We supply music schools and shops with beginners' instruments. We need a full-size acoustic classical guitar, a hollow wooden one with six nylon strings and no electrics, for teenage and adult learners.

1. Volume is 5,000 a year. It is a cheap product: playing in tune matters, fine wood does not.
2. It takes ordinary string sets for a nominal 650 mm length: 0.7 to 1.1 mm thick, pulling up to 85 N each and 400 N together. It stays strung for years.
3. Fingering follows the standard: 52 mm wide at the nut, body joint at the 12th fret. Every string covers at least 16 semitones.
4. The neck is at most 28 mm thick, frets included, from the nut to the 7th fret.
5. At pitch, the strings clear the 12th fret by 2.5 to 4.5 mm, lower on the treble side.
6. Finger and thumb tune it with at most 0.2 N m. One turn moves the string at most 2.5 mm. The setting holds without a lock.
7. A school can replace worn tuners from ordinary trade spares with a screwdriver.
8. It weighs at most 2 kg without strings and fits a case 1150 x 440 x 130 mm inside.
9. A strap loop hooks on at the tail and may pull sideways with 60 N.
10. It lives in heated classrooms, at 30 to 70% humidity, without cracks or open joints.
11. It is heard across a classroom without amplification.
12. The maker is an instrument woodworking factory that also makes small metal and plastic parts. Its machines hold single pieces only: a closed body can't be trimmed, sanded or lacquered.

**Design reasoning**

**What the strings do to a light box**

The governing load is steady: 400 N between the tuners and the bridge, for years. The strings pass about 13.5 mm above the top at the bridge, so they twist it with 400 x 13.5 = 5.4 N m. At the body joint they run about 10 mm above the top and try to fold the neck upward. The part that takes the twist is also the part that must vibrate, so stiffness has to come without much mass.

**A flat laminated body**

Solid spruce is the traditional top. From 70 to 30% humidity it loses about 7 points of moisture and shrinks about 0.15% across the grain for each. Over a 390 mm panel that is 4.1 mm, enough to crack it unless it is domed. I use 2.5 mm plywood, faced with spruce on the top and mahogany on the back. It can be built flat and routed from sheet.

The body is 508 long, 393 wide at the lower bout and 100 deep. A depth of 115 would lower the air resonance by about 7%, but with the saddle standing 14 mm above the top it would fill the 130 mm case. I keep 100.

The sides are 2 mm plywood faced with mahogany, glued up in a hot form, with no radius under 66 mm. Once the edge binding has taken its 1.5 mm, only 0.5 mm of side would be left under each panel. Linings 5 mm thick and 15 high give the panels a proper glue face. They are glued up from five 1 mm veneers, because a 1 mm veneer stretches only 0.7% at the waist (0.5 / 68).

**Finishing before closing**

Since a closed body can't be worked, every piece is cut to its final size first. Top, back, sides, neck and bridge are lacquered with their glue faces masked; the fingerboard stays bare. The bindings are black ABS strip, coloured through, and need no paint. They sit in a 1.5 x 6 ledge formed by the panel's edge, the lining and the side, so nothing has to be trimmed flush.

**Stiffening the top under the bridge**

Five spruce struts, 6 wide and 5 high, fan out under the lower top about 44 mm apart. Taking strut and top as the same wood, a 44 mm strip with its strut is about eight times as stiff as the bare 2.5 mm sheet. A plain sheet as stiff would be 5 mm thick and weigh over half as much again. The struts are notched over a 1.5 mm spruce plate that spreads the bridge's load. The plate is curved about the fan's focus, so every strut crosses it square and one strut serves all five places.

Two spruce bars, 7 x 14, cross the top above and below the soundhole, with a 2 mm patch on each side of the hole between them. Three mahogany bars brace the back. Bar ends are let into notches in the linings, which also locate the panels during gluing.

**Holding the neck**

The strings pull the heel's foot away from the body with about 400 x 10 / 94 = 43 N. A plain butt joint would rest on glue on the neck's end grain, which is weak. I cut a dovetail 16 mm long that narrows toward the back by 3.5 degrees a side. The mortise is 0.03 tight on each flank, so the dry neck stands 0.03 / tan 3.5° = 0.5 mm high and is clamped home. The spruce neck block keeps 27.5 mm of wood behind the mortise.

**A neck without a steel rod**

The neck is mahogany, 18 mm deep at mid-length under a 5.5 mm rosewood fingerboard. There the strings bend it with 400 x 13.5 = 5.4 N m. At 10,000 MPa and 44,000 mm4 the nut rises about 0.6 mm, which lifts the strings 0.3 mm at the 12th fret. Creep may double that over the years, but the saddle height can absorb both, so an adjustable rod isn't worth its parts. The weakest section is just behind the nut, where the fingerboard has ended: about 3 MPa.

Two necks nest in one billet of 80 x 108 x 610, which saves about a third of the wood. A CNC router carves them, so the hollows suit a ball cutter and the sides of the head are flat.

**Frets and string height**

Fret 12 is 325 mm from the nut. The saddle stands 2.5 mm further back than the nominal length to offset the stretch of fretting. There are 18 frets: a 19th would lie 1 mm from the soundhole's edge. The slots are cut with one 0.6 mm saw from one datum, and stock barbed wire is pressed in on glue. Fret ends stop 0.15 mm inside the board's edges, which shrink in dry air.

**Tuning by finger and thumb**

A plain peg of 10 mm needs 85 x 5.5 = 468 N mm and moves the string 35 mm a turn. Both are far outside the brief, so each string gets a worm and a 16-tooth wheel. One turn moves the thickest string 11.1π / 16 = 2.2 mm. At a friction of 0.10 the mesh takes about 66 N mm; with thrust faces and journals I estimate 120. The worm's lead is 4.9 degrees, which the string can't drive back while friction stays above 0.08.

The rollers are 10 mm at 35 mm pitch, the trade standard, in 10.3 mm bores in a slotted head. A spare set with rollers under 30 mm long therefore fits the same bores.

Plates and posts are stamped from steel and nickel-plated; worms and spindles are turned from steel bar. Wheels are hobbed brass. Rollers are ABS moulded over the spindles; buttons are moulded acrylic.

**Bridge, nut and tail**

The bridge is routed rosewood, 200 x 32. Its glue carries 400 / 6,400 = 0.06 MPa in shear. The twist peels its rear edge with up to 6 x 5,400 / (86 x 32²) = 0.37 MPa, if the stiff middle takes it all; this is still to be proved over years. Nut and saddle are moulded ABS. The strap hooks on a moulded phenolic button glued into the tail block. The strings and both kinds of screw are bought.

**Order of assembly**

1. Glue the sides into both blocks, then the end strip and linings.
2. Brace the back and top, glue them on, then add the bindings.
3. Glue in the neck, then the fingerboard; press in the frets and level them.
4. Glue on the bridge, located by template; fit nut, saddle and end button.
5. Build and grease the tuner sets, screw them to the head, then string up and set the saddle's height.

**Check against the brief**

- Volume: processes chosen for 5,000 a year. Price: not costed.
- Closed body: met, it needs no trimming, sanding or lacquer; the frets are levelled by hand.
- Strings: met for sizes, with 1.6 mm tie holes and 2 mm roller holes for strings up to 1.1. Years under 400 N: to be tested.
- Fingering: met, 52 mm at the nut, joint at fret 12, 18 semitones.
- Playing in tune: one 2.5 mm saddle offset serves all six strings; the pitch at fret 12 is to be measured and the offset corrected before release.
- Neck thickness: met, 25 mm at the 7th fret and about 26 over the nut.
- String clearance: 2.9 and 3.9 mm unloaded, about 3.2 and 4.2 expected at pitch. Creep could add 0.3, up to the limit of 4.5, so the saddle must start 0.6 mm lower; to be tested.
- Tuning: 2.2 mm a turn, met. Torque is about 120 N mm by estimate and only when greased; dry, it would exceed 200 and miss, so a regreasing interval must be set. Holding is met above a friction of 0.08, a narrow margin. Both to be tested; if it slips, the worm needs a larger diameter.
- Spare tuners: the bores and their pitch are standard, and four tapping screws hold each side. A spare's screw holes may lie elsewhere, so this is to be tested with trade sets, and the pilot holes moved to suit.
- Mass and case: met, 1.78 kg and 1042 x 393 x 115 mm.
- Strap: 60 x 13 / 48 = 16 MPa in the button's shank, met against about 70 for phenolic; the glued joint is to be tested.
- Humidity and loudness: to be tested.

Weak spots still open: the air resonance is estimated at 128 Hz, high for a classical guitar, and the mass is at the heavy end. A smaller soundhole would lower the resonance. The wall in front of the saddle is 3.25 mm thick and loaded across the grain; its stress has to be worked out. The head tilts 14 degrees across straight grain, so a fall may break it; the buyer must be asked about a spliced one.

design.py (build123d, millimetres) builds the pieces and their assembly, and ends with product, the parts list, where each made piece names the folder of its shop programs. Its other words: bodies: what moves as one, the first standing still; joins: how the copies of a body hold; joints: a tree, each at 0 in the pose drawn; couples: gears, screws, belts and cables; cables: drawn only; order: each copy with the way it comes from, and how far; show: about six seconds of the product at work; set: formed after fitting; yearly: how many are made in a year; spec: the ratings, loads, sizes and flows of such a product.

FILE: design.py
"""Full-size classical guitar on its back: x across the strings, y from the body joint toward the head, z up."""
from functools import cache
from itertools import accumulate, pairwise
from math import acos, atan, copysign, cos, degrees, dist, pi, radians, sin, tan

from build123d import *


# Body
BOUTS = [(160, 19), (83, 69), (180, 24), (66, -56), (495, 12), (170, 37), (113, 61), (300, 14)]  # radius and turn, neck to tail
NECK_FLAT, BODY_L = 34, 508
DEPTH = 100
PANEL_T = 2.5  # laminated, so top and back don't shrink in dry air and are built flat
SIDE_T, BINDING_T, BINDING_H = 2, 1.5, 6
SIDE_H, INNER_H = DEPTH - 2 * BINDING_H, DEPTH - 2 * PANEL_T
LIP_T, LIP_H = SIDE_T - BINDING_T, BINDING_H - PANEL_T  # blocks and linings lap the sides' edges, and back the bindings
HOLE_D, HOLE_Y = 85, -151.5
ROSETTE_D, ROSETTE_BORE, ROSETTE_T = 132, 98, 0.6
PIN_D, PIN_L, PIN_Z, PIN_HEAD_D, PIN_OUT = 8, 14, 76, 14, 18
END_STRIP_W, END_HOLE_D = 16, PIN_D + 1  # the button's flange covers the hole
GLUE = 0.1

# Inside the body
LINING_T, LINING_H = 5, 15  # five 1 mm veneers, glued up in the form
BLOCK_W, NECK_BLOCK_T, TAIL_BLOCK_T, BLOCK_BEVEL = 64, 42, 16, 8
BAR = BAR_W, BAR_H, BAR_END_H, BAR_TIP, BAR_SCOOP = 7, 14, 5, 10, 50  # the tips are let into the linings
TOP_BARS = {"Upper bar": -92, "Lower bar": -212}
BACK_BARS = {"Upper back bar": -115, "Middle back bar": -250, "Lower back bar": -380}
BARS = TOP_BARS | BACK_BARS
LININGS = {"Treble top lining": (TOP_BARS, 1), "Bass top lining": (TOP_BARS, -1),
           "Bass back lining": (BACK_BARS, 1), "Treble back lining": (BACK_BARS, -1)}  # the bars that each takes, and its hand
STRUT = STRUT_W, STRUT_H, STRUT_END_H, STRUT_TIP, STRUT_SCOOP = 6, 5, 2, 3, 37
STRUT_L, FAN_Y, FAN_R, FAN_ANGLE = 240, 15, 360, 7  # the struts point to one focus
BRIDGE_PLATE_L, BRIDGE_PLATE_W, BRIDGE_PLATE_T = 210, 50, 1.5  # curved about the focus, so that each strut crosses it square
PATCH, PATCH_X = (25, 110, 2), 60

# Neck, measured from its face at the body joint
SCALE, FRETS = 650, range(1, 19)
NUT_Y, NUT_W, JOINT_W = SCALE / 2, 52, 62
NUT_T, NUT_H = 5, 8
NUT_WALL, NUT_CORE_H = 1.5, 5.2  # cored from below
HEEL_H = DEPTH - BINDING_H
DOVETAIL_W, DOVETAIL_L, DOVETAIL_ANGLE, DOVETAIL_TAPER = 22, 16, 14, 3.5  # narrows toward the back, and so draws the heel home
MORTISE_L, WEDGE = DOVETAIL_L + 0.5, 0.03  # tight on each flank: the dry neck stands 0.5 high, and is clamped down
HEAD_Y, HEAD_ANGLE, HEAD_T = NUT_Y + NUT_T, 14, 20
HEAD_HALF, HEAD_TAPER, HEAD_ROUND = 36.3, 3.2, 1.5  # half width at the middle roller
FLARE_FROM, CHEEK_FROM, CHEEK_TO, HEAD_L = 6, 23, 160, 193
CREST = [(38.5, 174, 2), (28.5, 183.5, 12), (20.5, 185, 12), (9.5, HEAD_L, 12), (0, 191, 14)]  # x, distance from the nut, corner radius
SLOT_W, SLOT_IN, SLOT_FROM, SLOT_TO = 16, 16.5, 36, 147
RAMP_FROM, RAMP_ANGLE = 19, 30
# Oval sections of heel and shaft: half width, then y and z of the centre and of the back
CARVE = [(13, -2, -98, 17, -98), (18, -2, -77, 21, -77), (24, -2, -55, 26, -54), (29.5, -1, -28, 30, -40), (32, 10, -4, 38, -28.5),
         (31.3, 39, 0, 50, -21.5), (30.5, 65, 0, 66, -19), (30, 95, 0, 95, -18.5), (29.2, 145, 0, 145, -18), (28.4, 195, 0, 195, -17.5),
         (27.6, 245, 0, 245, -17), (27.1, 285, 0, 285, -16.6), (26.8, 312, 0, 311, -16.7), (27.7, 331, 0, 328, -18), (33, 346, -4, 341, -24),
         (41, 360, -8, 353, -34), (52, 374, -11, 365, -48)]
OVALS = 60

# Fingerboard and frets
BOARD_T = 5.5
FRET_W, FRET_H, FRET_BEVEL, FRET_SHY = 2, 1, 30, 0.15  # the ends lie just inside the board's edges, which shrink in dry air
KERF_W, KERF_H, TANG_W, TANG_H = 0.6, 1.7, 0.6, 1.5  # standard 2.0 x 1.0 fret wire and its sawn slot
BARB_W, BARB_Z, BARB_H = 0.8, 0.7, 0.5

# Bridge, measured from the middle of its base
BRIDGE_Y, BRIDGE_L, BRIDGE_W, TIE_L = -339, 200, 32, 86
WING_H, WING_EDGE, WING_END, END_DROP = 4, 1.5, 9, 2.8
WING_CUT = WING_H + 0.1  # the curve of a wing's end starts just clear of its crown
BRIDGE_H, BRIDGE_ROUND, TIE_H, TIE_BEVEL, VALLEY_Z, VALLEY_W = 10, 1, 9, 1, 4.2, 3
TIE_HOLE_D, TIE_HOLE_Z = 1.6, 5.6
STRIP_W, STRIP_T, STRIP_Y = 2.5, 1, (-3.8, -10.5)
TIE_STRIP = (TIE_L, STRIP_W - GLUE, STRIP_T)
SETBACK = 2.5  # offsets the stretch of fretting
SADDLE_Y = -NUT_Y - SETBACK - BRIDGE_Y
SADDLE_L, SADDLE_T, SADDLE_SLOT_L, SADDLE_SLOT_H = 82, 2.5, 82.5, 4  # the saddle is sanded to fit and to height at set-up
SADDLE_H, SADDLE_SLOPE = 7, 1.8
SADDLE_TOP = BRIDGE_H - SADDLE_SLOT_H + SADDLE_H

# Strings, bass first: gauge and finish
STRINGS = [(1.1, "silver"), (0.9, "silver"), (0.75, "silver"), (1, "#ead9bd plastic"), (0.8, "#ead9bd plastic"), (0.7, "#ead9bd plastic")]
NUT_PITCH, BRIDGE_PITCH = 8.5, 12.4
PULL, STRING_PULL = 400, 85  # of all six and of the tightest, in newtons
GROOVE_PLAY, GROOVE_Z, GROOVE_ANGLE = 0.2, BOARD_T + FRET_H + 0.3, 10

# Tuners, measured from the middle roller's axis at the side of the head
ROLLER_S, ROLLER_PITCH, ROLLER_D = 93, 35, 10  # standard classical set: 10 mm rollers at 35 mm pitch
STATIONS = (-ROLLER_PITCH, 0, ROLLER_PITCH)
ROLLER_L, ROLLER_GAP, STRING_HOLE_D = 28.5, 0.5, 2
BORE_D, BORE_L = 10.3, 30
PLATE_L, PLATE_W, PLATE_T, LOBE_W, LOBE_L = 116, 17, 2, 9, 9
PLATE_X = 3.5
SCREW_X = [PLATE_X + ROLLER_PITCH * k for k in (-1.5, -0.5, 0.5, 1.5)]
SCREW_HOLE_D, PILOT_D, PILOT_L = 2.4, 1.6, 7.2
HOLLOW_L, HOLLOW_W, HOLLOW_H = 9, 4, 1  # room for the peened tabs
MODULE, TEETH, SHIFT, PRESSURE, BACKLASH, WORM_PD = 0.6, 16, 0.3, 20, 0.1, 7
HELIX = degrees(atan(MODULE / WORM_PD))
LEAD = round(pi * MODULE / cos(radians(HELIX)), 3)
WHEEL_PD = TEETH * MODULE / cos(radians(HELIX))
WHEEL_D, WHEEL_W, HUB_D = WHEEL_PD + 2 * MODULE * (1 + SHIFT), 4, 7.5
CENTRES = (WHEEL_PD + WORM_PD) / 2 + SHIFT * MODULE
WORM_D, WORM_ROOT, WORM_L, WORM_Z = WORM_PD + 2 * MODULE, WORM_PD - 2.5 * MODULE, 8, 4.5
PLAY, END_PLAY = 0.1, 0.15
HUB_H = WORM_Z - END_PLAY - WHEEL_W / 2  # centres the teeth on the worm
POST_W, POST_T, POST_BORE = 8.4, 2, 4.4
POST_Y = WORM_L / 2 + END_PLAY + POST_T / 2
TAB_W, PEEN, PEEN_H = 6.5, 0.3, 0.5
SHAFT_D, SHAFT_AF, BUTTON_Z, SOCKET_L = POST_BORE - 2 * PLAY, 2.6, -17, 11
SHAFT_END, WORM_BEVEL = BUTTON_Z - SOCKET_L + 0.5, 0.8
COLLAR_D, COLLAR_BORE, COLLAR_T, COLLAR_Z = 6.4, 3, 1.5, POST_Y + POST_T / 2 + END_PLAY
STUB_D, DOME_D, DOME_H = COLLAR_BORE - PLAY, 4.6, 0.9
BUTTON_W, BUTTON_H, BUTTON_T, BUTTON_EDGE, BOSS_D, BOSS_H = 22, 14, 5.6, 3.6, 6.8, 2
SPINDLE_D, SPINDLE_L, JOURNAL_BORE, KEY_BORE, KEY_AF = 7, 27, 6, 5, 4.2
JOURNAL_D, KEY_D, SPINDLE_AF = JOURNAL_BORE - PLAY, KEY_BORE - PLAY, KEY_AF - PLAY
SEAT_Z = PLATE_T + END_PLAY  # the wheel seats on the journal's shoulder, clear of the plate
KEY_TOP = SEAT_Z + HUB_H + WHEEL_W - 0.3  # short of the wheel's face, so that the screw clamps it
TAP_D, TAP_PITCH, TAP_L = 2.5, 0.45, 7
WHEEL_SCREW, PLATE_SCREW = (TAP_D, 6, 5.7, 1.5), (2.2, 8, 4.2, 1.8)  # thread, length, head across and high
BUTTON_TURNS = [20, 0, 0, 30, 50, 80]

HEAD = Pos(0, HEAD_Y, 0) * Rot(-HEAD_ANGLE, 0, 0)
UP = (Align.CENTER, Align.CENTER, Align.MIN)
DOWN = (Align.CENTER, Align.CENTER, Align.MAX)


def rounded(corners):
    """A sketch from corners: x, y and radius."""
    with BuildSketch() as sketch:
        Polygon(*[corner[:2] for corner in corners], align=None)
        for x, y, radius in corners:
            if radius:
                fillet(sketch.vertices().sort_by_distance((x, y))[0], radius)
    return sketch.sketch


def half_outline(inset, start=0, end=0):
    """The treble half of the body's edge, from x = start at the neck to x = end at the tail."""
    with BuildLine() as line:
        edge = Line((start, -inset), (NECK_FLAT, -inset))
        for radius, turn in BOUTS:
            edge = JernArc(edge @ 1, edge % 1, radius - inset * copysign(1, turn), -turn)
        Line(edge @ 1, (end, (edge @ 1).Y))
    return line.wire()


def outline(inset):
    with BuildSketch() as sketch:
        with BuildLine():
            add(half_outline(inset))
            mirror(about=Plane.YZ)
        make_face()
    return sketch.sketch


def dovetail_half(y, z=0):
    return DOVETAIL_W / 2 - y * tan(radians(DOVETAIL_ANGLE)) + z * tan(radians(DOVETAIL_TAPER))


# Bent strips: inset from the body's edge, thickness, height, and x at the neck and at the tail, where they are pared to fit
RIBS = {"Side": (0, SIDE_T, SIDE_H, dovetail_half(-SIDE_T) + GLUE, END_STRIP_W / 2),
        "Lining": (BINDING_T, LINING_T, LINING_H, BLOCK_W / 2, BLOCK_W / 2),
        "Top binding": (0, BINDING_T, BINDING_H, dovetail_half(-SIDE_T) + GLUE, 0),
        "Back binding": (0, BINDING_T, BINDING_H, 0, 0)}


def make_rib(name):
    inset, thickness, height, start, end = RIBS[name]
    outer, inner = half_outline(inset, start, end), half_outline(inset + thickness, start, end)
    with BuildPart() as rib:
        with BuildSketch():
            with BuildLine():
                add([outer, inner])
                Line(outer @ 0, inner @ 0)
                Line(outer @ 1, inner @ 1)
            make_face()
        extrude(amount=height, dir=(0, 0, 1))
    return rib.part


def make_lining(name):
    """Its rebate seats on the side's edge and leaves the ledge for the binding; its notches take the bars."""
    bars, hand = LININGS[name]
    with BuildPart() as lining:
        add(make_rib("Lining"))
        add(Pos(0, 0, LINING_H - LIP_H - SIDE_H) * make_rib("Side"), mode=Mode.SUBTRACT)
        with Locations(*[(0, y, LINING_H) for y in bars.values()]):
            Box(BODY_L, BAR_W + GLUE, BAR_END_H, align=DOWN, mode=Mode.SUBTRACT)
        if hand < 0:
            mirror(about=Plane.YZ, mode=Mode.REPLACE)
    return lining.part


def make_back():
    with BuildPart() as back:
        extrude(outline(BINDING_T), PANEL_T, dir=(0, 0, 1))
    return back.part


def make_top():
    with BuildPart() as top:
        with BuildSketch():
            add(outline(BINDING_T))
            RectangleRounded(2 * dovetail_half(-DOVETAIL_L) + 4, 2 * DOVETAIL_L + 4, 4, mode=Mode.SUBTRACT)  # passes the dovetail
            with Locations((0, HOLE_Y)):
                Circle(HOLE_D / 2, mode=Mode.SUBTRACT)
        extrude(amount=PANEL_T, dir=(0, 0, 1))
        with BuildSketch(Plane.XY.offset(PANEL_T)), Locations((0, HOLE_Y)):
            Circle(ROSETTE_D / 2)
            Circle(ROSETTE_BORE / 2, mode=Mode.SUBTRACT)
        extrude(amount=-ROSETTE_T, mode=Mode.SUBTRACT)
    return top.part


def make_rosette():
    with BuildPart() as rosette:
        Cylinder(ROSETTE_D / 2 - GLUE, ROSETTE_T, align=UP)
        Hole(ROSETTE_BORE / 2 + GLUE)
    return rosette.part


def block_section(thickness):
    half = [(BLOCK_W / 2, LIP_T), (BLOCK_W / 2, BLOCK_BEVEL - thickness), (BLOCK_W / 2 - BLOCK_BEVEL, -thickness)]
    return [(-x, y) for x, y in half] + half[::-1]


def end_block(thickness):
    """The sides lie in a housing across its outer face."""
    with BuildPart() as block:
        with BuildSketch():
            Polygon(*block_section(thickness), align=None)
        extrude(amount=INNER_H)
        with Locations((0, LIP_T, INNER_H / 2)):
            Box(BLOCK_W, 2 * LIP_T, SIDE_H + GLUE, mode=Mode.SUBTRACT)
    return block.part


def dovetail(length, height, tight=0):
    """Runs down from the neck's face."""
    with BuildPart() as wedge:
        for z in (0, -height):
            with BuildSketch(Plane.XY.offset(z)):
                half = [(dovetail_half(y, z) - tight, y) for y in (0, -length)]
                Polygon(*[(-x, y) for x, y in half], *half[::-1], align=None)
        loft(ruled=True)
    return wedge.part


def make_neck_block():
    with BuildPart() as block:
        add(end_block(NECK_BLOCK_T))
        add(Pos(0, SIDE_T, DEPTH - PANEL_T) * dovetail(MORTISE_L, DEPTH, WEDGE), mode=Mode.SUBTRACT)
    return block.part


def make_tail_block():
    with BuildPart() as block:
        add(end_block(TAIL_BLOCK_T))
        with Locations(Plane.XZ * Pos(0, PIN_Z - PANEL_T)):
            Hole(PIN_D / 2)
    return block.part


def make_end_strip():
    with BuildPart() as strip:
        Box(END_STRIP_W, SIDE_H, SIDE_T, align=(Align.CENTER, Align.MIN, Align.MIN))
        with Locations((0, PIN_Z - BINDING_H)):
            Hole(END_HOLE_D / 2)
    return strip.part


def make_end_button():
    shank, head = (PIN_D - GLUE) / 2, PIN_HEAD_D / 2
    with BuildPart() as button:
        with BuildSketch(Plane.XZ) as section:
            Polygon((0, -PIN_L), (shank - 0.5, -PIN_L), (shank, 1 - PIN_L), (shank, 0), (head - 0.5, 0), (head - 0.5, 2), (shank, 4),
                    (shank, PIN_OUT - 7), (head, PIN_OUT - 5), (head, PIN_OUT), (0, PIN_OUT), align=None)
            fillet(section.vertices().group_by(Axis.Y)[-1].sort_by(Axis.X)[-1], 3.5)
        revolve()
    return button.part


def make_slat(size):
    with BuildPart() as slat:
        Box(*size, align=DOWN)
    return slat.part


def brace(length, slant, width, height, end_height, tip, scoop):
    """Glued along z = 0, and scooped down to a level tip at each end; the ends are sawn at the slant."""
    with BuildPart() as part:
        with BuildSketch(Plane.XZ):
            with BuildLine():
                edge = Polyline((0, 0), (length / 2 + width, 0), (length / 2 + width, end_height), (length / 2 - tip, end_height))
                edge = TangentArc(edge @ 1, (length / 2 - tip - scoop, height), tangent=(-1, 0))
                Line(edge @ 1, (0, height))
                mirror(about=Plane.YZ)
            make_face()
        extrude(amount=width / 2, both=True)
        for side in (-1, 1):
            split(bisect_by=Plane((side * length / 2, 0, 0), z_dir=(side, -tan(radians(slant)), 0)), keep=Keep.BOTTOM)
    return part.part


def bar_cut(name):
    """A bar's length from side to side, and the slant of its ends."""
    with BuildSketch() as room:
        with Locations((0, BARS[name])):
            Rectangle(BODY_L, BAR_W)
        add(outline(SIDE_T), mode=Mode.INTERSECT)
    rear, *_, front = room.vertices().filter_by(lambda corner: corner.X > 0).sort_by(Axis.Y)
    return round(front.X + rear.X - 4 * GLUE, 1), round(degrees(atan((front.X - rear.X) / BAR_W)))


def make_bar(name):
    return brace(*bar_cut(name), *BAR)


def make_strut():
    with BuildPart() as strut:
        add(brace(STRUT_L, 0, *STRUT))
        Box(BRIDGE_PLATE_W + GLUE, STRUT_W, BRIDGE_PLATE_T, align=UP, mode=Mode.SUBTRACT)
    return strut.part


def make_bridge_plate():
    with BuildPart() as plate:
        with BuildSketch():
            with Locations((0, FAN_R)):
                Circle(FAN_R + BRIDGE_PLATE_W / 2)
                Circle(FAN_R - BRIDGE_PLATE_W / 2, mode=Mode.SUBTRACT)
            Rectangle(BRIDGE_PLATE_L, FAN_R, mode=Mode.INTERSECT)
        extrude(amount=BRIDGE_PLATE_T)
    return plate.part


def board_half(y):
    return (JOINT_W + (NUT_W - JOINT_W) * y / NUT_Y) / 2


def head_half(s):
    return HEAD_HALF + (s - ROLLER_S) * tan(radians(HEAD_TAPER))


def cheek(side):
    """Frame of a tuner set on the neck: x toward the head's tip, z out of the head's side."""
    return HEAD * Pos(side * HEAD_HALF, ROLLER_S, -HEAD_T / 2) * Rot(0, 0, -side * HEAD_TAPER) * Location(Plane((0, 0, 0), (0, 1, 0), (side, 0, 0)))


def slot_frame(side):
    """Frame on the head's face, with y along the middle of a string slot."""
    return Pos(side * (head_half(0) - SLOT_IN), 0) * Rot(0, 0, -side * HEAD_TAPER)


def string_slot():
    with BuildSketch() as sketch, Locations((0, (SLOT_FROM + SLOT_TO) / 2)):
        SlotOverall(SLOT_TO - SLOT_FROM, SLOT_W, rotation=90)
    return sketch.sketch


def head_outline():
    half = [(NUT_W / 2, 0, 0), (NUT_W / 2, FLARE_FROM, 16), (head_half(CHEEK_FROM), CHEEK_FROM, 30), (head_half(CHEEK_TO), CHEEK_TO, 100), *CREST]
    return rounded(half + [(-x, s, radius) for x, s, radius in half[-2::-1]])


@cache
def carving():
    """The back of heel and shaft: a skin over evenly spaced ovals, whose centres and backs lie on two fair rails."""
    along = [0, *accumulate(dist(a[3:], b[3:]) for a, b in pairwise(CARVE))]
    rails = [Edge.make_spline(points, parameters=along).geom_adaptor() for points in ([row[:3] for row in CARVE], [(0, *row[3:]) for row in CARVE])]
    ovals = []
    for k in range(OVALS + 1):
        (half_width, y, z), back = (Vector(rail.Value(along[-1] * k / OVALS)) for rail in rails)
        centre = Vector(0, y, z)
        ovals.append([centre + Vector(half_width * sin(radians(max(-90, min(a, 90)))), 0, 0) + (back - centre) * cos(radians(a))
                      for a in range(-110, 111, 10)])
    return Face.make_surface_from_array_of_points(ovals, tol=0.02, min_deg=3, max_deg=3)


def head_board():
    with BuildPart() as head:
        extrude(head_outline(), HEAD_T, dir=(0, 0, -1))
        for side in (-1, 1):
            extrude(slot_frame(side) * string_slot(), -HEAD_T, mode=Mode.SUBTRACT)
        fillet([edge for edge in head.edges().group_by(Axis.Z)[-1] if edge.center().Y > 1], HEAD_ROUND)
    return head.part


def make_neck():
    with BuildPart() as neck:
        with BuildSketch():
            half = [(JOINT_W / 2, 0), (NUT_W / 2, NUT_Y), (NUT_W / 2, HEAD_Y)]
            Polygon(*half, *[(-x, y) for x, y in half[::-1]], align=None)
        extrude(amount=-HEEL_H)
        add(HEAD * head_board())
        split(bisect_by=carving(), keep=Keep.BOTTOM)
        add(dovetail(DOVETAIL_L, HEEL_H))
        for side in (-1, 1):
            with BuildSketch(HEAD * slot_frame(side) * Pos(0, RAMP_FROM) * Rot(90 - RAMP_ANGLE, 0, 0)):
                SlotOverall(3 * SLOT_W, SLOT_W, rotation=90, align=(Align.MIN, Align.CENTER))
            extrude(amount=-2 * SLOT_W, mode=Mode.SUBTRACT)
            with Locations(cheek(side)):
                for diameter, depth, places in head_holes():
                    with Locations(*places):
                        Cylinder(diameter / 2, depth, align=DOWN, mode=Mode.SUBTRACT)
            with BuildSketch(cheek(side)), Locations(*post_places()):
                SlotOverall(HOLLOW_L, HOLLOW_W)
            extrude(amount=-HOLLOW_H, mode=Mode.SUBTRACT)
    return neck.part


def post_places():
    return [(x + CENTRES, y) for x in STATIONS for y in (-POST_Y, POST_Y)]


def head_holes():
    return [(BORE_D, BORE_L, [(x, 0) for x in STATIONS]), (PILOT_D, PILOT_L, [(x, 0) for x in SCREW_X])]


def fret_y(number):
    return NUT_Y - SCALE * (1 - 2 ** (-number / 12))


def board_outline():
    with BuildSketch() as sketch:
        half = [(board_half(y), y) for y in (HOLE_Y, NUT_Y)]
        Polygon(*half, *[(-x, y) for x, y in half[::-1]], align=None)
        with Locations((0, HOLE_Y)):
            Circle(HOLE_D / 2, mode=Mode.SUBTRACT)
    return sketch.sketch


def make_fingerboard():
    with BuildPart() as board:
        extrude(board_outline(), BOARD_T)
        with Locations(*[(0, fret_y(n), BOARD_T) for n in FRETS]):
            Box(2 * JOINT_W, KERF_W, KERF_H, align=DOWN, mode=Mode.SUBTRACT)
    return board.part


def fret_length(number):
    return round(2 * (board_half(fret_y(number)) - FRET_SHY), 1)


def fret_tang():
    half = [(TANG_W / 2, 0), (TANG_W / 2, -BARB_Z), (BARB_W / 2, -BARB_Z), (TANG_W / 2, -BARB_Z - BARB_H), (TANG_W / 2, -TANG_H)]
    return [(-y, z) for y, z in half] + half[::-1]


def make_fret(number):
    end = fret_length(number) / 2
    with BuildPart() as fret:
        with BuildSketch(Plane.YZ):
            Ellipse(FRET_W / 2, FRET_H)
            split(bisect_by=Plane.ZX)
            Polygon(*fret_tang(), align=None)
        extrude(amount=end, both=True)
        for side in (-1, 1):
            split(bisect_by=Plane(Pos(side * end, 0) * Rot(0, side * (90 - FRET_BEVEL), 0)), keep=Keep.BOTTOM)
    return fret.part


def string_x(index, pitch):
    return (index - 2.5) * pitch

def make_nut():
    with BuildPart() as nut:
        with BuildSketch():
            Rectangle(NUT_W, NUT_T, align=(Align.CENTER, Align.MIN))
        extrude(amount=NUT_H, taper=1)
        fillet(nut.edges().group_by(Axis.Z)[-1].sort_by(Axis.Y)[-1], 2.5)
        with BuildSketch(), Locations((0, NUT_T / 2)):
            SlotOverall(NUT_W - 2 * NUT_WALL, NUT_T - 2 * NUT_WALL)
        extrude(amount=NUT_CORE_H, taper=1, mode=Mode.SUBTRACT)
        fillet(nut.edges().filter_by_position(Axis.Z, NUT_CORE_H - 0.1, NUT_CORE_H + 0.1), 0.5)
        with BuildSketch(Pos(0, 0, GROOVE_Z) * Rot(90 - GROOVE_ANGLE, 0, 0)):
            for i, (gauge, _) in enumerate(STRINGS):
                with Locations((string_x(i, NUT_PITCH), 0)):
                    SlotOverall(NUT_H, gauge + GROOVE_PLAY, rotation=90, align=(Align.MIN, Align.CENTER))
        extrude(amount=2 * NUT_T, both=True, mode=Mode.SUBTRACT)
    return nut.part


def make_bridge():
    front, end = BRIDGE_W / 2, BRIDGE_L / 2
    with BuildPart() as bridge:
        with BuildSketch(Plane.YZ):
            with BuildLine():
                Polyline((-front, WING_EDGE), (-front, 0), (front, 0), (front, WING_EDGE))
                ThreePointArc((front, WING_EDGE), (0, WING_H), (-front, WING_EDGE))
            make_face()
        extrude(amount=end, both=True)
        with BuildSketch(Plane.XZ):
            with BuildLine():
                Polyline((end - WING_END, WING_CUT), (end, WING_CUT), (end, WING_CUT - END_DROP))
                TangentArc((end - WING_END, WING_CUT), (end, WING_CUT - END_DROP), tangent=(1, 0))
            make_face()
            mirror(about=Plane.YZ)
        extrude(amount=front, both=True, mode=Mode.SUBTRACT)
        with BuildSketch(Plane.YZ):
            Polygon((-front, 0), (front, 0), (front, BRIDGE_H), (VALLEY_W + BRIDGE_H - VALLEY_Z, BRIDGE_H), (VALLEY_W, VALLEY_Z), (0, VALLEY_Z),
                    (0, VALLEY_Z + VALLEY_W), (VALLEY_Z + VALLEY_W - TIE_H, TIE_H), (TIE_BEVEL - front, TIE_H), (-front, TIE_H - TIE_BEVEL), align=None)
        extrude(amount=TIE_L / 2, both=True)
        fillet(bridge.edges().group_by(Axis.Z)[-1].sort_by(Axis.Y)[-1], BRIDGE_ROUND)
        with BuildSketch(Plane.XY.offset(BRIDGE_H)), Locations((0, SADDLE_Y)):
            SlotOverall(SADDLE_SLOT_L, SADDLE_T)
        extrude(amount=-SADDLE_SLOT_H, mode=Mode.SUBTRACT)
        with Locations(*[(0, y, TIE_H) for y in STRIP_Y]):
            Box(TIE_L, STRIP_W, STRIP_T, align=DOWN, mode=Mode.SUBTRACT)
        with BuildSketch(Plane.XZ), Locations(*[(string_x(i, BRIDGE_PITCH), TIE_HOLE_Z) for i in range(6)]):
            Circle(TIE_HOLE_D / 2)
        extrude(amount=front, mode=Mode.SUBTRACT)
    return bridge.part


def make_saddle():
    with BuildPart() as saddle:
        with BuildSketch():
            SlotOverall(SADDLE_L, SADDLE_T - PLAY / 2)
        extrude(amount=2 * SADDLE_H)
        split(bisect_by=Plane(Pos(0, 0, SADDLE_H) * Rot(0, SADDLE_SLOPE, 0)), keep=Keep.BOTTOM)
        fillet(saddle.faces().sort_by(Axis.Z)[-1].edges(), 1)
    return saddle.part


def plate_corners():
    end = [(PLATE_L / 2 - LOBE_L - 3, PLATE_W / 2, 3), (PLATE_L / 2 - LOBE_L + 1, LOBE_W / 2, 3), (PLATE_L / 2, LOBE_W / 2, 4)]
    end = [(x, -y, r) for x, y, r in end] + end[::-1]
    return [(PLATE_X + k * x, k * y, r) for k in (1, -1) for x, y, r in end]


def post_corners():
    return [(POST_W / 2, 0, 0), (POST_W / 2, WORM_Z + POST_W / 2, 4), (-POST_W / 2, WORM_Z + POST_W / 2, 4), (-POST_W / 2, 0, 0)]


def make_plate():
    with BuildPart() as plate:
        with BuildSketch():
            add(rounded(plate_corners()))
            with Locations(*[(x, 0) for x in STATIONS]):
                Circle(JOURNAL_BORE / 2, mode=Mode.SUBTRACT)
            with Locations(*[(x, 0) for x in SCREW_X]):
                Circle(SCREW_HOLE_D / 2, mode=Mode.SUBTRACT)
            with Locations(*post_places()):
                Rectangle(TAB_W + PLAY, POST_T + PLAY, mode=Mode.SUBTRACT)
        extrude(amount=PLATE_T)
    return plate.part


def make_post(tab=PLATE_T, peened=True):
    with BuildPart() as post:
        with BuildSketch():
            add(rounded(post_corners()))
            Rectangle(TAB_W, tab, align=(Align.CENTER, Align.MAX))
            with Locations((0, WORM_Z)):
                Circle(POST_BORE / 2, mode=Mode.SUBTRACT)
        extrude(amount=POST_T / 2, both=True)
        if peened:
            with Locations((0, -tab - PEEN_H / 2)):
                Box(TAB_W + 2 * PEEN, PEEN_H, POST_T + 2 * PEEN)
    return post.part


def double_d(diameter, flats):
    with BuildSketch() as sketch:
        Circle(diameter / 2)
        Rectangle(2 * diameter, flats, mode=Mode.INTERSECT)
    return sketch.sketch


def groove_half(radius):
    """Half the width of the worm's groove."""
    return LEAD / 4 + (radius - WORM_PD / 2) * tan(radians(PRESSURE))


def make_worm(stub=COLLAR_T, peened=True):
    shaft, root, tip, end = SHAFT_D / 2, WORM_ROOT / 2, WORM_D / 2, WORM_L / 2
    with BuildPart(mode=Mode.PRIVATE) as groove:
        with BuildSketch(Plane.XZ):
            Polygon(*[(r, k * groove_half(r)) for r, k in ((root, -1), (tip + 0.2, -1), (tip + 0.2, 1), (root, 1))], align=None)
        sweep(path=Edge.make_helix(LEAD, LEAD, WORM_PD / 2), is_frenet=True)
    with BuildPart() as worm:
        with BuildSketch(Plane.XZ):
            Polygon((0, BUTTON_Z), (shaft, BUTTON_Z), (shaft, -end), (root - 0.1, -end), (tip, WORM_BEVEL - end), (tip, end - WORM_BEVEL),
                    (root - 0.1, end), (shaft, end), (shaft, COLLAR_Z), (STUB_D / 2, COLLAR_Z),
                    (STUB_D / 2, COLLAR_Z + stub), (0, COLLAR_Z + stub), align=None)
        revolve()
        for turn in range(-3, 3):
            add(Pos(0, 0, turn * LEAD) * groove.part, mode=Mode.SUBTRACT)
        extrude(Pos(0, 0, BUTTON_Z) * double_d(SHAFT_D, SHAFT_AF), SHAFT_END - BUTTON_Z)
        if peened:
            with BuildSketch(Plane.XZ.shift_origin((0, 0, COLLAR_Z + stub))):
                Ellipse(DOME_D / 2, DOME_H)
                Rectangle(DOME_D, DOME_D, align=Align.MIN, mode=Mode.INTERSECT)
            revolve()
    return worm.part


def make_collar():
    with BuildPart() as collar:
        Cylinder(COLLAR_D / 2, COLLAR_T, align=UP)
        Hole(COLLAR_BORE / 2)
    return collar.part


def button_socket():
    with BuildPart() as socket:
        extrude(Pos(0, 0, -SOCKET_L) * double_d(SHAFT_D + GLUE, SHAFT_AF + GLUE), SOCKET_L, taper=-0.5)
    return socket.part


def make_button():
    with BuildPart() as button:
        with BuildSketch():
            with BuildLine():
                face = ThreePointArc((-BUTTON_W / 2 - 1, BUTTON_EDGE / 2), (0, BUTTON_T / 2), (BUTTON_W / 2 + 1, BUTTON_EDGE / 2))
                Polyline(face @ 1, (BUTTON_W / 2 + 1, 0), (-BUTTON_W / 2 - 1, 0), face @ 0)
            make_face()
            mirror(about=Plane.XZ)
        extrude(amount=BUTTON_H + 2 * BOSS_H, dir=(0, 0, -1))
        with BuildSketch(Plane.XZ), Locations((0, -BOSS_H - BUTTON_H / 2)):
            RectangleRounded(BUTTON_W, BUTTON_H, 5)
        extrude(amount=BUTTON_T, both=True, mode=Mode.INTERSECT)
        fillet([e for e in button.edges() if abs(e.center().Y) > 1], 1.2)
        Cylinder(BOSS_D / 2, BOSS_H + 1.5, align=DOWN)
        add(button_socket(), mode=Mode.SUBTRACT)
    return button.part


def tooth_angle(radius):
    """Half the angle that a wheel tooth takes at this radius."""
    pressure = atan(tan(radians(PRESSURE)) / cos(radians(HELIX)))
    here = acos(min(1, WHEEL_PD / 2 * cos(pressure) / radius))
    thickness = (pi / 2 + 2 * SHIFT * tan(radians(PRESSURE))) / TEETH - BACKLASH / WHEEL_PD
    return degrees(thickness + tan(pressure) - pressure - tan(here) + here)


def make_wheel():
    tip, root = WHEEL_D / 2, WHEEL_D / 2 - 2.25 * MODULE
    twist = degrees(WHEEL_W * tan(radians(HELIX)) / (WHEEL_PD / 2))
    with BuildSketch() as teeth:
        with BuildLine():
            for n in range(TEETH):
                middle = n * 360 / TEETH - twist / 2
                flanks = [[Vector(r, 0).rotate(Axis.Z, middle + k * tooth_angle(r)) for r in (root, WHEEL_PD / 2, tip)] for k in (-1, 1)]
                for flank in flanks:
                    ThreePointArc(*flank)
                RadiusArc(flanks[0][2], flanks[1][2], -tip)
                RadiusArc(flanks[1][0], flanks[0][0].rotate(Axis.Z, 360 / TEETH), -root)
        make_face()
    with BuildPart() as wheel:
        Cylinder(HUB_D / 2, HUB_H, align=UP)
        add(Solid.extrude_linear_with_rotation(Pos(0, 0, HUB_H) * teeth.face(), (0, 0, HUB_H), (0, 0, WHEEL_W), twist))
        extrude(double_d(KEY_BORE, KEY_AF), HUB_H + WHEEL_W, mode=Mode.SUBTRACT)
    return wheel.part


def make_spindle():
    with BuildPart() as spindle:
        Cylinder(SPINDLE_D / 2, SPINDLE_L, align=DOWN)  # drawn without the knurl that keys the roller
        Cylinder(JOURNAL_D / 2, SEAT_Z, align=UP)
        extrude(double_d(KEY_D, SPINDLE_AF), KEY_TOP)
        with Locations((0, 0, KEY_TOP)):
            Hole(TAP_D / 2, TAP_L)
        with Locations(Plane.XZ * Pos(0, -SLOT_IN)):
            Hole(STRING_HOLE_D / 2)
    return spindle.part


def make_roller():
    with BuildPart() as roller:
        with Locations((0, 0, -ROLLER_GAP)):
            Cylinder(ROLLER_D / 2, ROLLER_L, align=DOWN)
        chamfer(roller.edges().sort_by(Axis.Z)[0], 0.8)
        Cylinder(SPINDLE_D / 2, SPINDLE_L, align=DOWN, mode=Mode.SUBTRACT)
        with Locations(Plane.XZ * Pos(0, -SLOT_IN)):
            Hole(STRING_HOLE_D / 2)
    return roller.part


def make_screw(diameter, length, head_d, head_h):
    with BuildPart() as screw:
        Cylinder(head_d / 2, head_h, align=UP)
        fillet(screw.edges().sort_by(Axis.Z)[-1], head_h * 0.6)
        Cylinder(diameter / 2, length, align=DOWN)
        with Locations((0, 0, head_h)):
            for turn in (0, 90):
                Box(head_d / 2, head_d / 8, head_h / 2, rotation=(0, 0, turn), align=DOWN, mode=Mode.SUBTRACT)
    return screw.part


# Places
NECK, BRIDGE = Pos(0, 0, DEPTH), Pos(0, BRIDGE_Y, DEPTH)
UNDER_TOP, FLIP = DEPTH - PANEL_T, Rot(0, 180, 0)
FAN = [Pos(0, FAN_Y, UNDER_TOP) * Rot(0, 0, k * FAN_ANGLE) * Pos(0, -FAN_R) * FLIP for k in range(-2, 3)]
SETS = [NECK * cheek(side) for side in (-1, 1)]
TUNERS = [(-1, x) for x in STATIONS] + [(1, x) for x in STATIONS[::-1]]  # side and station of each string
AXLES = [NECK * cheek(side) * Pos(x, 0) for side, x in TUNERS]
WORMS = [axle * Location(Plane((CENTRES, 0, PLATE_T + WORM_Z), (-1, 0, 0), (0, side, 0))) * Rot(0, 0, -side * turn)
         for axle, (side, _), turn in zip(AXLES, TUNERS, BUTTON_TURNS)]
ROLLERS = [axle * Rot(0, 0, turn / TEETH) for axle, turn in zip(AXLES, BUTTON_TURNS)]


def both_sides(z, height):
    return Pos(0, 0, z), Pos(0, 0, z + height) * FLIP


if __name__ == "__main__":
    side, top_binding, back_binding = (make_rib(name) for name in ("Side", "Top binding", "Back binding"))
    strut, patch, strip = make_strut(), make_slat(PATCH), make_slat(TIE_STRIP)
    plate, post, worm, collar, button = make_plate(), make_post(), make_worm(), make_collar(), make_button()
    wheel, spindle, roller = make_wheel(), make_spindle(), make_roller()
    wheel_screw, plate_screw = make_screw(*WHEEL_SCREW), make_screw(*PLATE_SCREW)
    lining = {name: make_lining(name) for name in LININGS}
    top_bar = {name: Pos(0, y, UNDER_TOP) * FLIP * make_bar(name) for name, y in TOP_BARS.items()}
    back_bar = {name: Pos(0, y, PANEL_T) * make_bar(name) for name, y in BACK_BARS.items()}
    fret = {n: NECK * Pos(0, fret_y(n), BOARD_T) * make_fret(n) for n in FRETS}
    assembly = Compound(children=[
        Location() * make_back(),  # Back-1
        Pos(0, 0, UNDER_TOP) * make_top(),  # Top-1
        Pos(0, HOLE_Y, DEPTH - ROSETTE_T) * make_rosette(),  # Rosette-1
        *[place * side for place in both_sides(BINDING_H, SIDE_H)],  # Side
        Pos(0, 0, UNDER_TOP - LINING_H) * lining["Treble top lining"],  # Treble top lining-1
        Pos(0, 0, UNDER_TOP - LINING_H) * lining["Bass top lining"],  # Bass top lining-1
        Pos(0, 0, PANEL_T + LINING_H) * FLIP * lining["Treble back lining"],  # Treble back lining-1
        Pos(0, 0, PANEL_T + LINING_H) * FLIP * lining["Bass back lining"],  # Bass back lining-1
        *[place * top_binding for place in both_sides(DEPTH - BINDING_H, BINDING_H)],  # Top binding
        *[place * back_binding for place in both_sides(0, BINDING_H)],  # Back binding
        Pos(0, -SIDE_T, PANEL_T) * make_neck_block(),  # Neck block-1
        Pos(0, SIDE_T - BODY_L, PANEL_T) * Rot(0, 0, 180) * make_tail_block(),  # Tail block-1
        Pos(0, SIDE_T - BODY_L, BINDING_H) * Rot(90, 0, 0) * make_end_strip(),  # End strip-1
        Pos(0, -BODY_L, PIN_Z) * Rot(90, 0, 0) * make_end_button(),  # End button-1
        top_bar["Upper bar"],  # Upper bar-1
        top_bar["Lower bar"],  # Lower bar-1
        back_bar["Upper back bar"],  # Upper back bar-1
        back_bar["Middle back bar"],  # Middle back bar-1
        back_bar["Lower back bar"],  # Lower back bar-1
        FAN[2] * make_bridge_plate(),  # Bridge plate-1
        *[place * Rot(0, 0, 90) * strut for place in FAN],  # Fan strut
        *[Pos(x, HOLE_Y, UNDER_TOP) * patch for x in (-PATCH_X, PATCH_X)],  # Soundhole patch
        NECK * make_neck(),  # Neck-1
        NECK * make_fingerboard(),  # Fingerboard-1
        fret[1],  # Fret 1-1
        fret[2],  # Fret 2-1
        fret[3],  # Fret 3-1
        fret[4],  # Fret 4-1
        fret[5],  # Fret 5-1
        fret[6],  # Fret 6-1
        fret[7],  # Fret 7-1
        fret[8],  # Fret 8-1
        fret[9],  # Fret 9-1
        fret[10],  # Fret 10-1
        fret[11],  # Fret 11-1
        fret[12],  # Fret 12-1
        fret[13],  # Fret 13-1
        fret[14],  # Fret 14-1
        fret[15],  # Fret 15-1
        fret[16],  # Fret 16-1
        fret[17],  # Fret 17-1
        fret[18],  # Fret 18-1
        NECK * Pos(0, NUT_Y) * make_nut(),  # Nut-1
        BRIDGE * make_bridge(),  # Bridge-1
        *[BRIDGE * Pos(0, y, TIE_H) * strip for y in STRIP_Y],  # Tie strip
        BRIDGE * Pos(0, SADDLE_Y, BRIDGE_H - SADDLE_SLOT_H) * make_saddle(),  # Saddle-1
        *[place * plate for place in SETS],  # Tuner plate
        *[place * Pos(x, 0, PLATE_T) * plate_screw for place in SETS for x in SCREW_X],  # Plate screw
        *[place * Pos(CENTRES, y, PLATE_T) * Rot(90, 0, 0) * post for place in AXLES for y in (-POST_Y, POST_Y)],  # Worm post
        *[place * worm for place in WORMS],  # Worm
        *[place * Pos(0, 0, COLLAR_Z) * collar for place in WORMS],  # Collar
        *[place * Pos(0, 0, BUTTON_Z) * button for place in WORMS],  # Button
        *[place * spindle for place in ROLLERS],  # Spindle
        *[place * roller for place in ROLLERS],  # Roller
        *[place * Pos(0, 0, SEAT_Z) * wheel for place in ROLLERS],  # Worm wheel
        *[place * Pos(0, 0, SEAT_Z + HUB_H + WHEEL_W) * wheel_screw for place in ROLLERS],  # Wheel screw
    ])


def xyz(place, *point):
    return tuple((place * Pos(*point)).position)


def axis(place, *way):
    return tuple(Vector(xyz(place, *way)) - place.position)


def string_path(i):
    """From the knot at the tie block, over saddle and nut, twice round the roller and into its hole."""
    r, x, side = STRINGS[i][0] / 2, string_x(i, BRIDGE_PITCH), TUNERS[i][0]
    back, over = -BRIDGE_W / 2, TIE_H + r
    knot = [((x + 3, back - r, TIE_HOLE_Z + 1), (-1, 0, 0)), ((x - 1.2, back + 0.5, over), (0, 1, 0.2)), ((x - 1.4, -2, over), (0, 1, 0)),
            ((x, 2.6, TIE_H - 2), (1, 0, 0)), ((x + 1.4, -2, over), (0, -1, 0)), ((x + 0.3, back, over), (0, -1, -0.3)),
            ((x, back - 1.5, TIE_HOLE_Z + 1.5), (0, 0, -1)), ((x, back, TIE_HOLE_Z), (0, 1, 0)), ((x, 0, TIE_HOLE_Z), (0, 1, 0.3))]
    saddle = Vector(xyz(BRIDGE, x, SADDLE_Y, SADDLE_TOP - x * tan(radians(SADDLE_SLOPE)) + r))
    nut = Vector(xyz(NECK, string_x(i, NUT_PITCH), NUT_Y, GROOVE_Z + r))
    leave = nut + Vector(0, NUT_T, -NUT_T * tan(radians(GROOVE_ANGLE)))
    turns = [ROLLERS[i] * Rot(0, 0, -side * 90 * k) * Pos(0, side * (ROLLER_D / 2 + r), -SLOT_IN - 0.35 * (8 - k)) for k in range(8)]
    behind, sounding, beyond = saddle - Vector(xyz(BRIDGE, *knot[-1][0])), nut - saddle, turns[0].position - leave
    spans = [(saddle - Vector(0, 1.2, 0.3), behind), (saddle, sounding), (nut, sounding), (leave, beyond), (turns[0].position, beyond)]
    return ([["frame", xyz(BRIDGE, *point), tuple(Vector(way).normalized())] for point, way in knot]
            + [["frame", tuple(point), tuple(way.normalized())] for point, way in spans]
            + [["frame", xyz(turn, 0, 0, 0), axis(turn, 1, 0, 0)] for turn in turns[1:]]
            + [[f"roller {i + 1}", xyz(ROLLERS[i], 0, side * ROLLER_D / 2, -SLOT_IN), axis(ROLLERS[i], 0, -side, 0)]])


def copies(name, count):
    return [f"{name}-{n + 1}" for n in range(count)]


def glued(first, *others):
    return [[first, other, "glue"] for other in others]


def put(names, way, travel):
    return {"put": [names] if isinstance(names, str) else names, "from": way, "travel": travel}


def worm_steps(n):
    up, down = axis(WORMS[n - 1], 0, 0, 1), axis(WORMS[n - 1], 0, 0, -1)
    posts = [f"Worm post-{2 * n - 1}", f"Worm post-{2 * n}"][::TUNERS[n - 1][0]]
    return {"group": f"worm {n}", "steps": [{"put": [f"Worm-{n}"]}, put(posts[0], down, 30), put(posts[1], up, 10), put(f"Collar-{n}", up, 10),
                                            put(f"Button-{n}", down, 20)]}


def tuner_steps(k):
    out, inward = axis(SETS[k], 0, 0, 1), axis(SETS[k], 0, 0, -1)
    steps = [{"put": [f"Tuner plate-{k + 1}"]}]
    for n in range(3 * k + 1, 3 * k + 4):
        steps += [worm_steps(n), put(f"@worm {n}", out, 15)]
    for n in range(3 * k + 1, 3 * k + 4):
        moulding = [{"put": [f"Spindle-{n}"]}, put(f"Roller-{n}", inward, 35)]  # the roller is moulded on, not slid on
        steps += [{"group": f"roller {n}", "steps": moulding}, put(f"@roller {n}", inward, 15),
                  put(f"Worm wheel-{n}", out, 15), put(f"Wheel screw-{n}", out, 15)]
    # The finished set gets lithium grease, NLGI 2, on each mesh, in the posts, on the worms' thrust faces and on the journals
    return [{"group": f"tuner set {k + 1}", "steps": steps}, put(f"@tuner set {k + 1}", out, 40), put(copies("Plate screw", 8)[4 * k:4 * k + 4], out, 15)]


AMBER, RED_BROWN, BLACK, CREAM = "#e09c42 spruce", "#76381e mahogany", "black plastic", "#e6dcab plastic"
# The plywood is faced with spruce on the top, and with mahogany on back and sides
MADE = {"Top": ("plywood", AMBER), "Back": ("plywood", RED_BROWN), "Side": ("plywood", RED_BROWN), "Rosette": ("walnut", "#7a5530 walnut"),
        **{name: ("plywood", "mahogany") for name in LININGS}, **{name: ("ABS", BLACK) for name in ("Top binding", "Back binding", "End strip")},
        "Neck block": ("spruce", "spruce"), "Tail block": ("spruce", "spruce"), "End button": ("bakelite", BLACK),
        **{name: ("spruce", "spruce") for name in [*TOP_BARS, "Bridge plate", "Fan strut", "Soundhole patch"]},
        **{name: ("mahogany", "mahogany") for name in BACK_BARS}, "Neck": ("mahogany", RED_BROWN),
        "Fingerboard": ("rosewood", "#77523f rosewood"), **{f"Fret {n}": ("nickel silver", "nickel") for n in FRETS},
        "Nut": ("ABS", "white plastic"), "Saddle": ("ABS", "white plastic"), "Bridge": ("rosewood", "#6e2e1c rosewood"), "Tie strip": ("maple", "#d9a873 maple"),
        **{name: ("steel DC01", "nickel") for name in ("Tuner plate", "Worm post", "Collar")},
        "Worm": ("cold-heading steel C10C", "nickel"), "Spindle": ("free-cutting steel 11SMnPb30", "nickel"), "Worm wheel": ("brass C360", "#8c7d52 brass"),
        "Button": ("acrylic", CREAM), "Roller": ("ABS", "white plastic")}
SIX, ABOVE, BELOW = range(1, 7), (0, 0, 1), (0, 0, -1)
BRACING = ["Bridge plate-1", *copies("Soundhole patch", 2), *copies("Fan strut", 5), *[f"{name}-1" for name in TOP_BARS]]
BLOCKS = ["Neck block-1", "Tail block-1"]

TOP_LININGS, BACK_LININGS = ([f"{hand} {plate} lining-1" for hand in ("Treble", "Bass")] for plate in ("top", "back"))

product = {
    "name": "Classical guitar",
    "yearly": 5000,
    "pieces": {**{name: {"folder": name.lower().replace(" ", "_"), "material": material, "finish": finish,
                         **({"set": True} if name in ("Worm", "Worm post") else {})} for name, (material, finish) in MADE.items()},
               "Wheel screw": {"bought": "truss-head screw M2.5 x 6, JIS B 1111, with locking patch", "material": "steel", "finish": "nickel",
                               "threads": [{"male": True, "d": TAP_D, "pitch": TAP_PITCH, "from": [0, 0, 0], "to": [0, 0, -WHEEL_SCREW[1]]}]},
               "Plate screw": {"bought": "TAPPING 2.2x8", "finish": "nickel"}},
    "bodies": {"frame": ["Back-1"], **{f"button {n}": [f"Worm-{n}", f"Collar-{n}", f"Button-{n}"] for n in SIX},
               **{f"roller {n}": [f"Spindle-{n}", f"Roller-{n}", f"Worm wheel-{n}", f"Wheel screw-{n}"] for n in SIX}},
    "joins": [*glued("Top-1", "Rosette-1", *BRACING, *BLOCKS, *TOP_LININGS, *copies("Top binding", 2), "Bridge-1", "Fingerboard-1"),
              *glued("Back-1", *[f"{name}-1" for name in BACK_BARS], *BLOCKS, *BACK_LININGS, *copies("Back binding", 2)),
              *[join for n in (1, 2) for join in glued(f"Side-{n}", *BLOCKS, TOP_LININGS[n - 1], BACK_LININGS[n - 1], f"Top binding-{n}", f"Back binding-{n}")],
              *[[f"{bar}-1", f"{name}-1", "glue"] for name, (bars, _) in LININGS.items() for bar in bars], *glued("Bridge plate-1", *copies("Fan strut", 5)),
              *glued("Tail block-1", "End strip-1", "End button-1"), *glued("Neck-1", "Neck block-1", "Fingerboard-1", "Nut-1"),
              *glued("Bridge-1", *copies("Tie strip", 2)),
              ["Saddle-1", "Bridge-1", "rests"],  # the strings, not its weight, hold it in its slot
              *glued("Fingerboard-1", *[f"Fret {n}-1" for n in FRETS]),  # pressed in on a bead of glue: the barbs bite into the slot's walls
              *[[post, f"Tuner plate-{k // 6 + 1}", "stake"] for k, post in enumerate(copies("Worm post", 12))],
              *[[f"{a}-{n}", f"{b}-{n}", how] for n in SIX
                for a, b, how in (("Worm", "Collar", "stake"), ("Button", "Worm", "glue"), ("Roller", "Spindle", "overmould"))]],
    "joints": [{"name": f"{body} {n}", "type": "hinge", "on": "frame", "moves": f"{body} {n}",
                "at": xyz(places[n - 1], 0, 0, 0), "axis": axis(places[n - 1], 0, 0, 1)}
               for n in SIX for body, places in (("button", WORMS), ("roller", ROLLERS))],
    "couples": [{"follows": f"roller {n}", "drive": f"button {n}", "ratio": -TUNERS[n - 1][0] / TEETH, "between": [f"Worm wheel-{n}", f"Worm-{n}"]}
                for n in SIX],
    "cables": [{"d": gauge, "finish": finish, "through": string_path(i)} for i, (gauge, finish) in enumerate(STRINGS)],
    "order": [{"put": BLOCKS}, put("Side-1", (1, 0, 0), 40), put("Side-2", (-1, 0, 0), 40), put("End strip-1", (0, -1, 0), 20),
              put(BACK_LININGS, BELOW, 30), put(TOP_LININGS, ABOVE, 30),
              {"group": "back", "steps": [{"put": ["Back-1"]}, put([f"{name}-1" for name in BACK_BARS], ABOVE, 20)]}, put("@back", BELOW, 40),
              {"group": "top", "steps": [{"put": ["Top-1"]}, put("Rosette-1", ABOVE, 10), put(BRACING[:3], BELOW, 20), put(BRACING[3:], BELOW, 20)]},
              put("@top", ABOVE, 40), *[put(name, BELOW, 20) for name in copies("Back binding", 2)], *[put(name, ABOVE, 20) for name in copies("Top binding", 2)],
              put("Neck-1", ABOVE, DEPTH), put("Fingerboard-1", ABOVE, 20), put([f"Fret {n}-1" for n in FRETS], ABOVE, 10),
              {"group": "bridge", "steps": [{"put": ["Bridge-1"]}, put(copies("Tie strip", 2), ABOVE, 10)]}, put("@bridge", ABOVE, 20),
              put(["Nut-1", "Saddle-1"], ABOVE, 15), put("End button-1", (0, -1, 0), 25), *tuner_steps(0), *tuner_steps(1)],
    "show": [{"move": {f"button {n}": 720, f"button {7 - n}": 720}, "seconds": 2} for n in (1, 2, 3)],
    "spec": {"size": [1042, 393, 115], "grams": 1780, "lubricant": "lithium grease NLGI 2 on the tuners' gears, posts and journals",
             "work": [{"drive": f"button {n}", "by": "finger", "out": f"roller {n}", "travel": 360 / TEETH, "newtons": STRING_PULL * (ROLLER_D + 1) / 2}
                      for n in SIX],
             "loads": [{"on": "Bridge-1", "newtons": PULL, "way": [0, 1, 0], "at": xyz(BRIDGE, 0, SADDLE_Y, SADDLE_TOP + 0.5)},
                       {"on": "Neck-1", "newtons": PULL, "way": [0, -1, 0], "at": xyz(NECK, 0, NUT_Y, GROOVE_Z)}]},
}
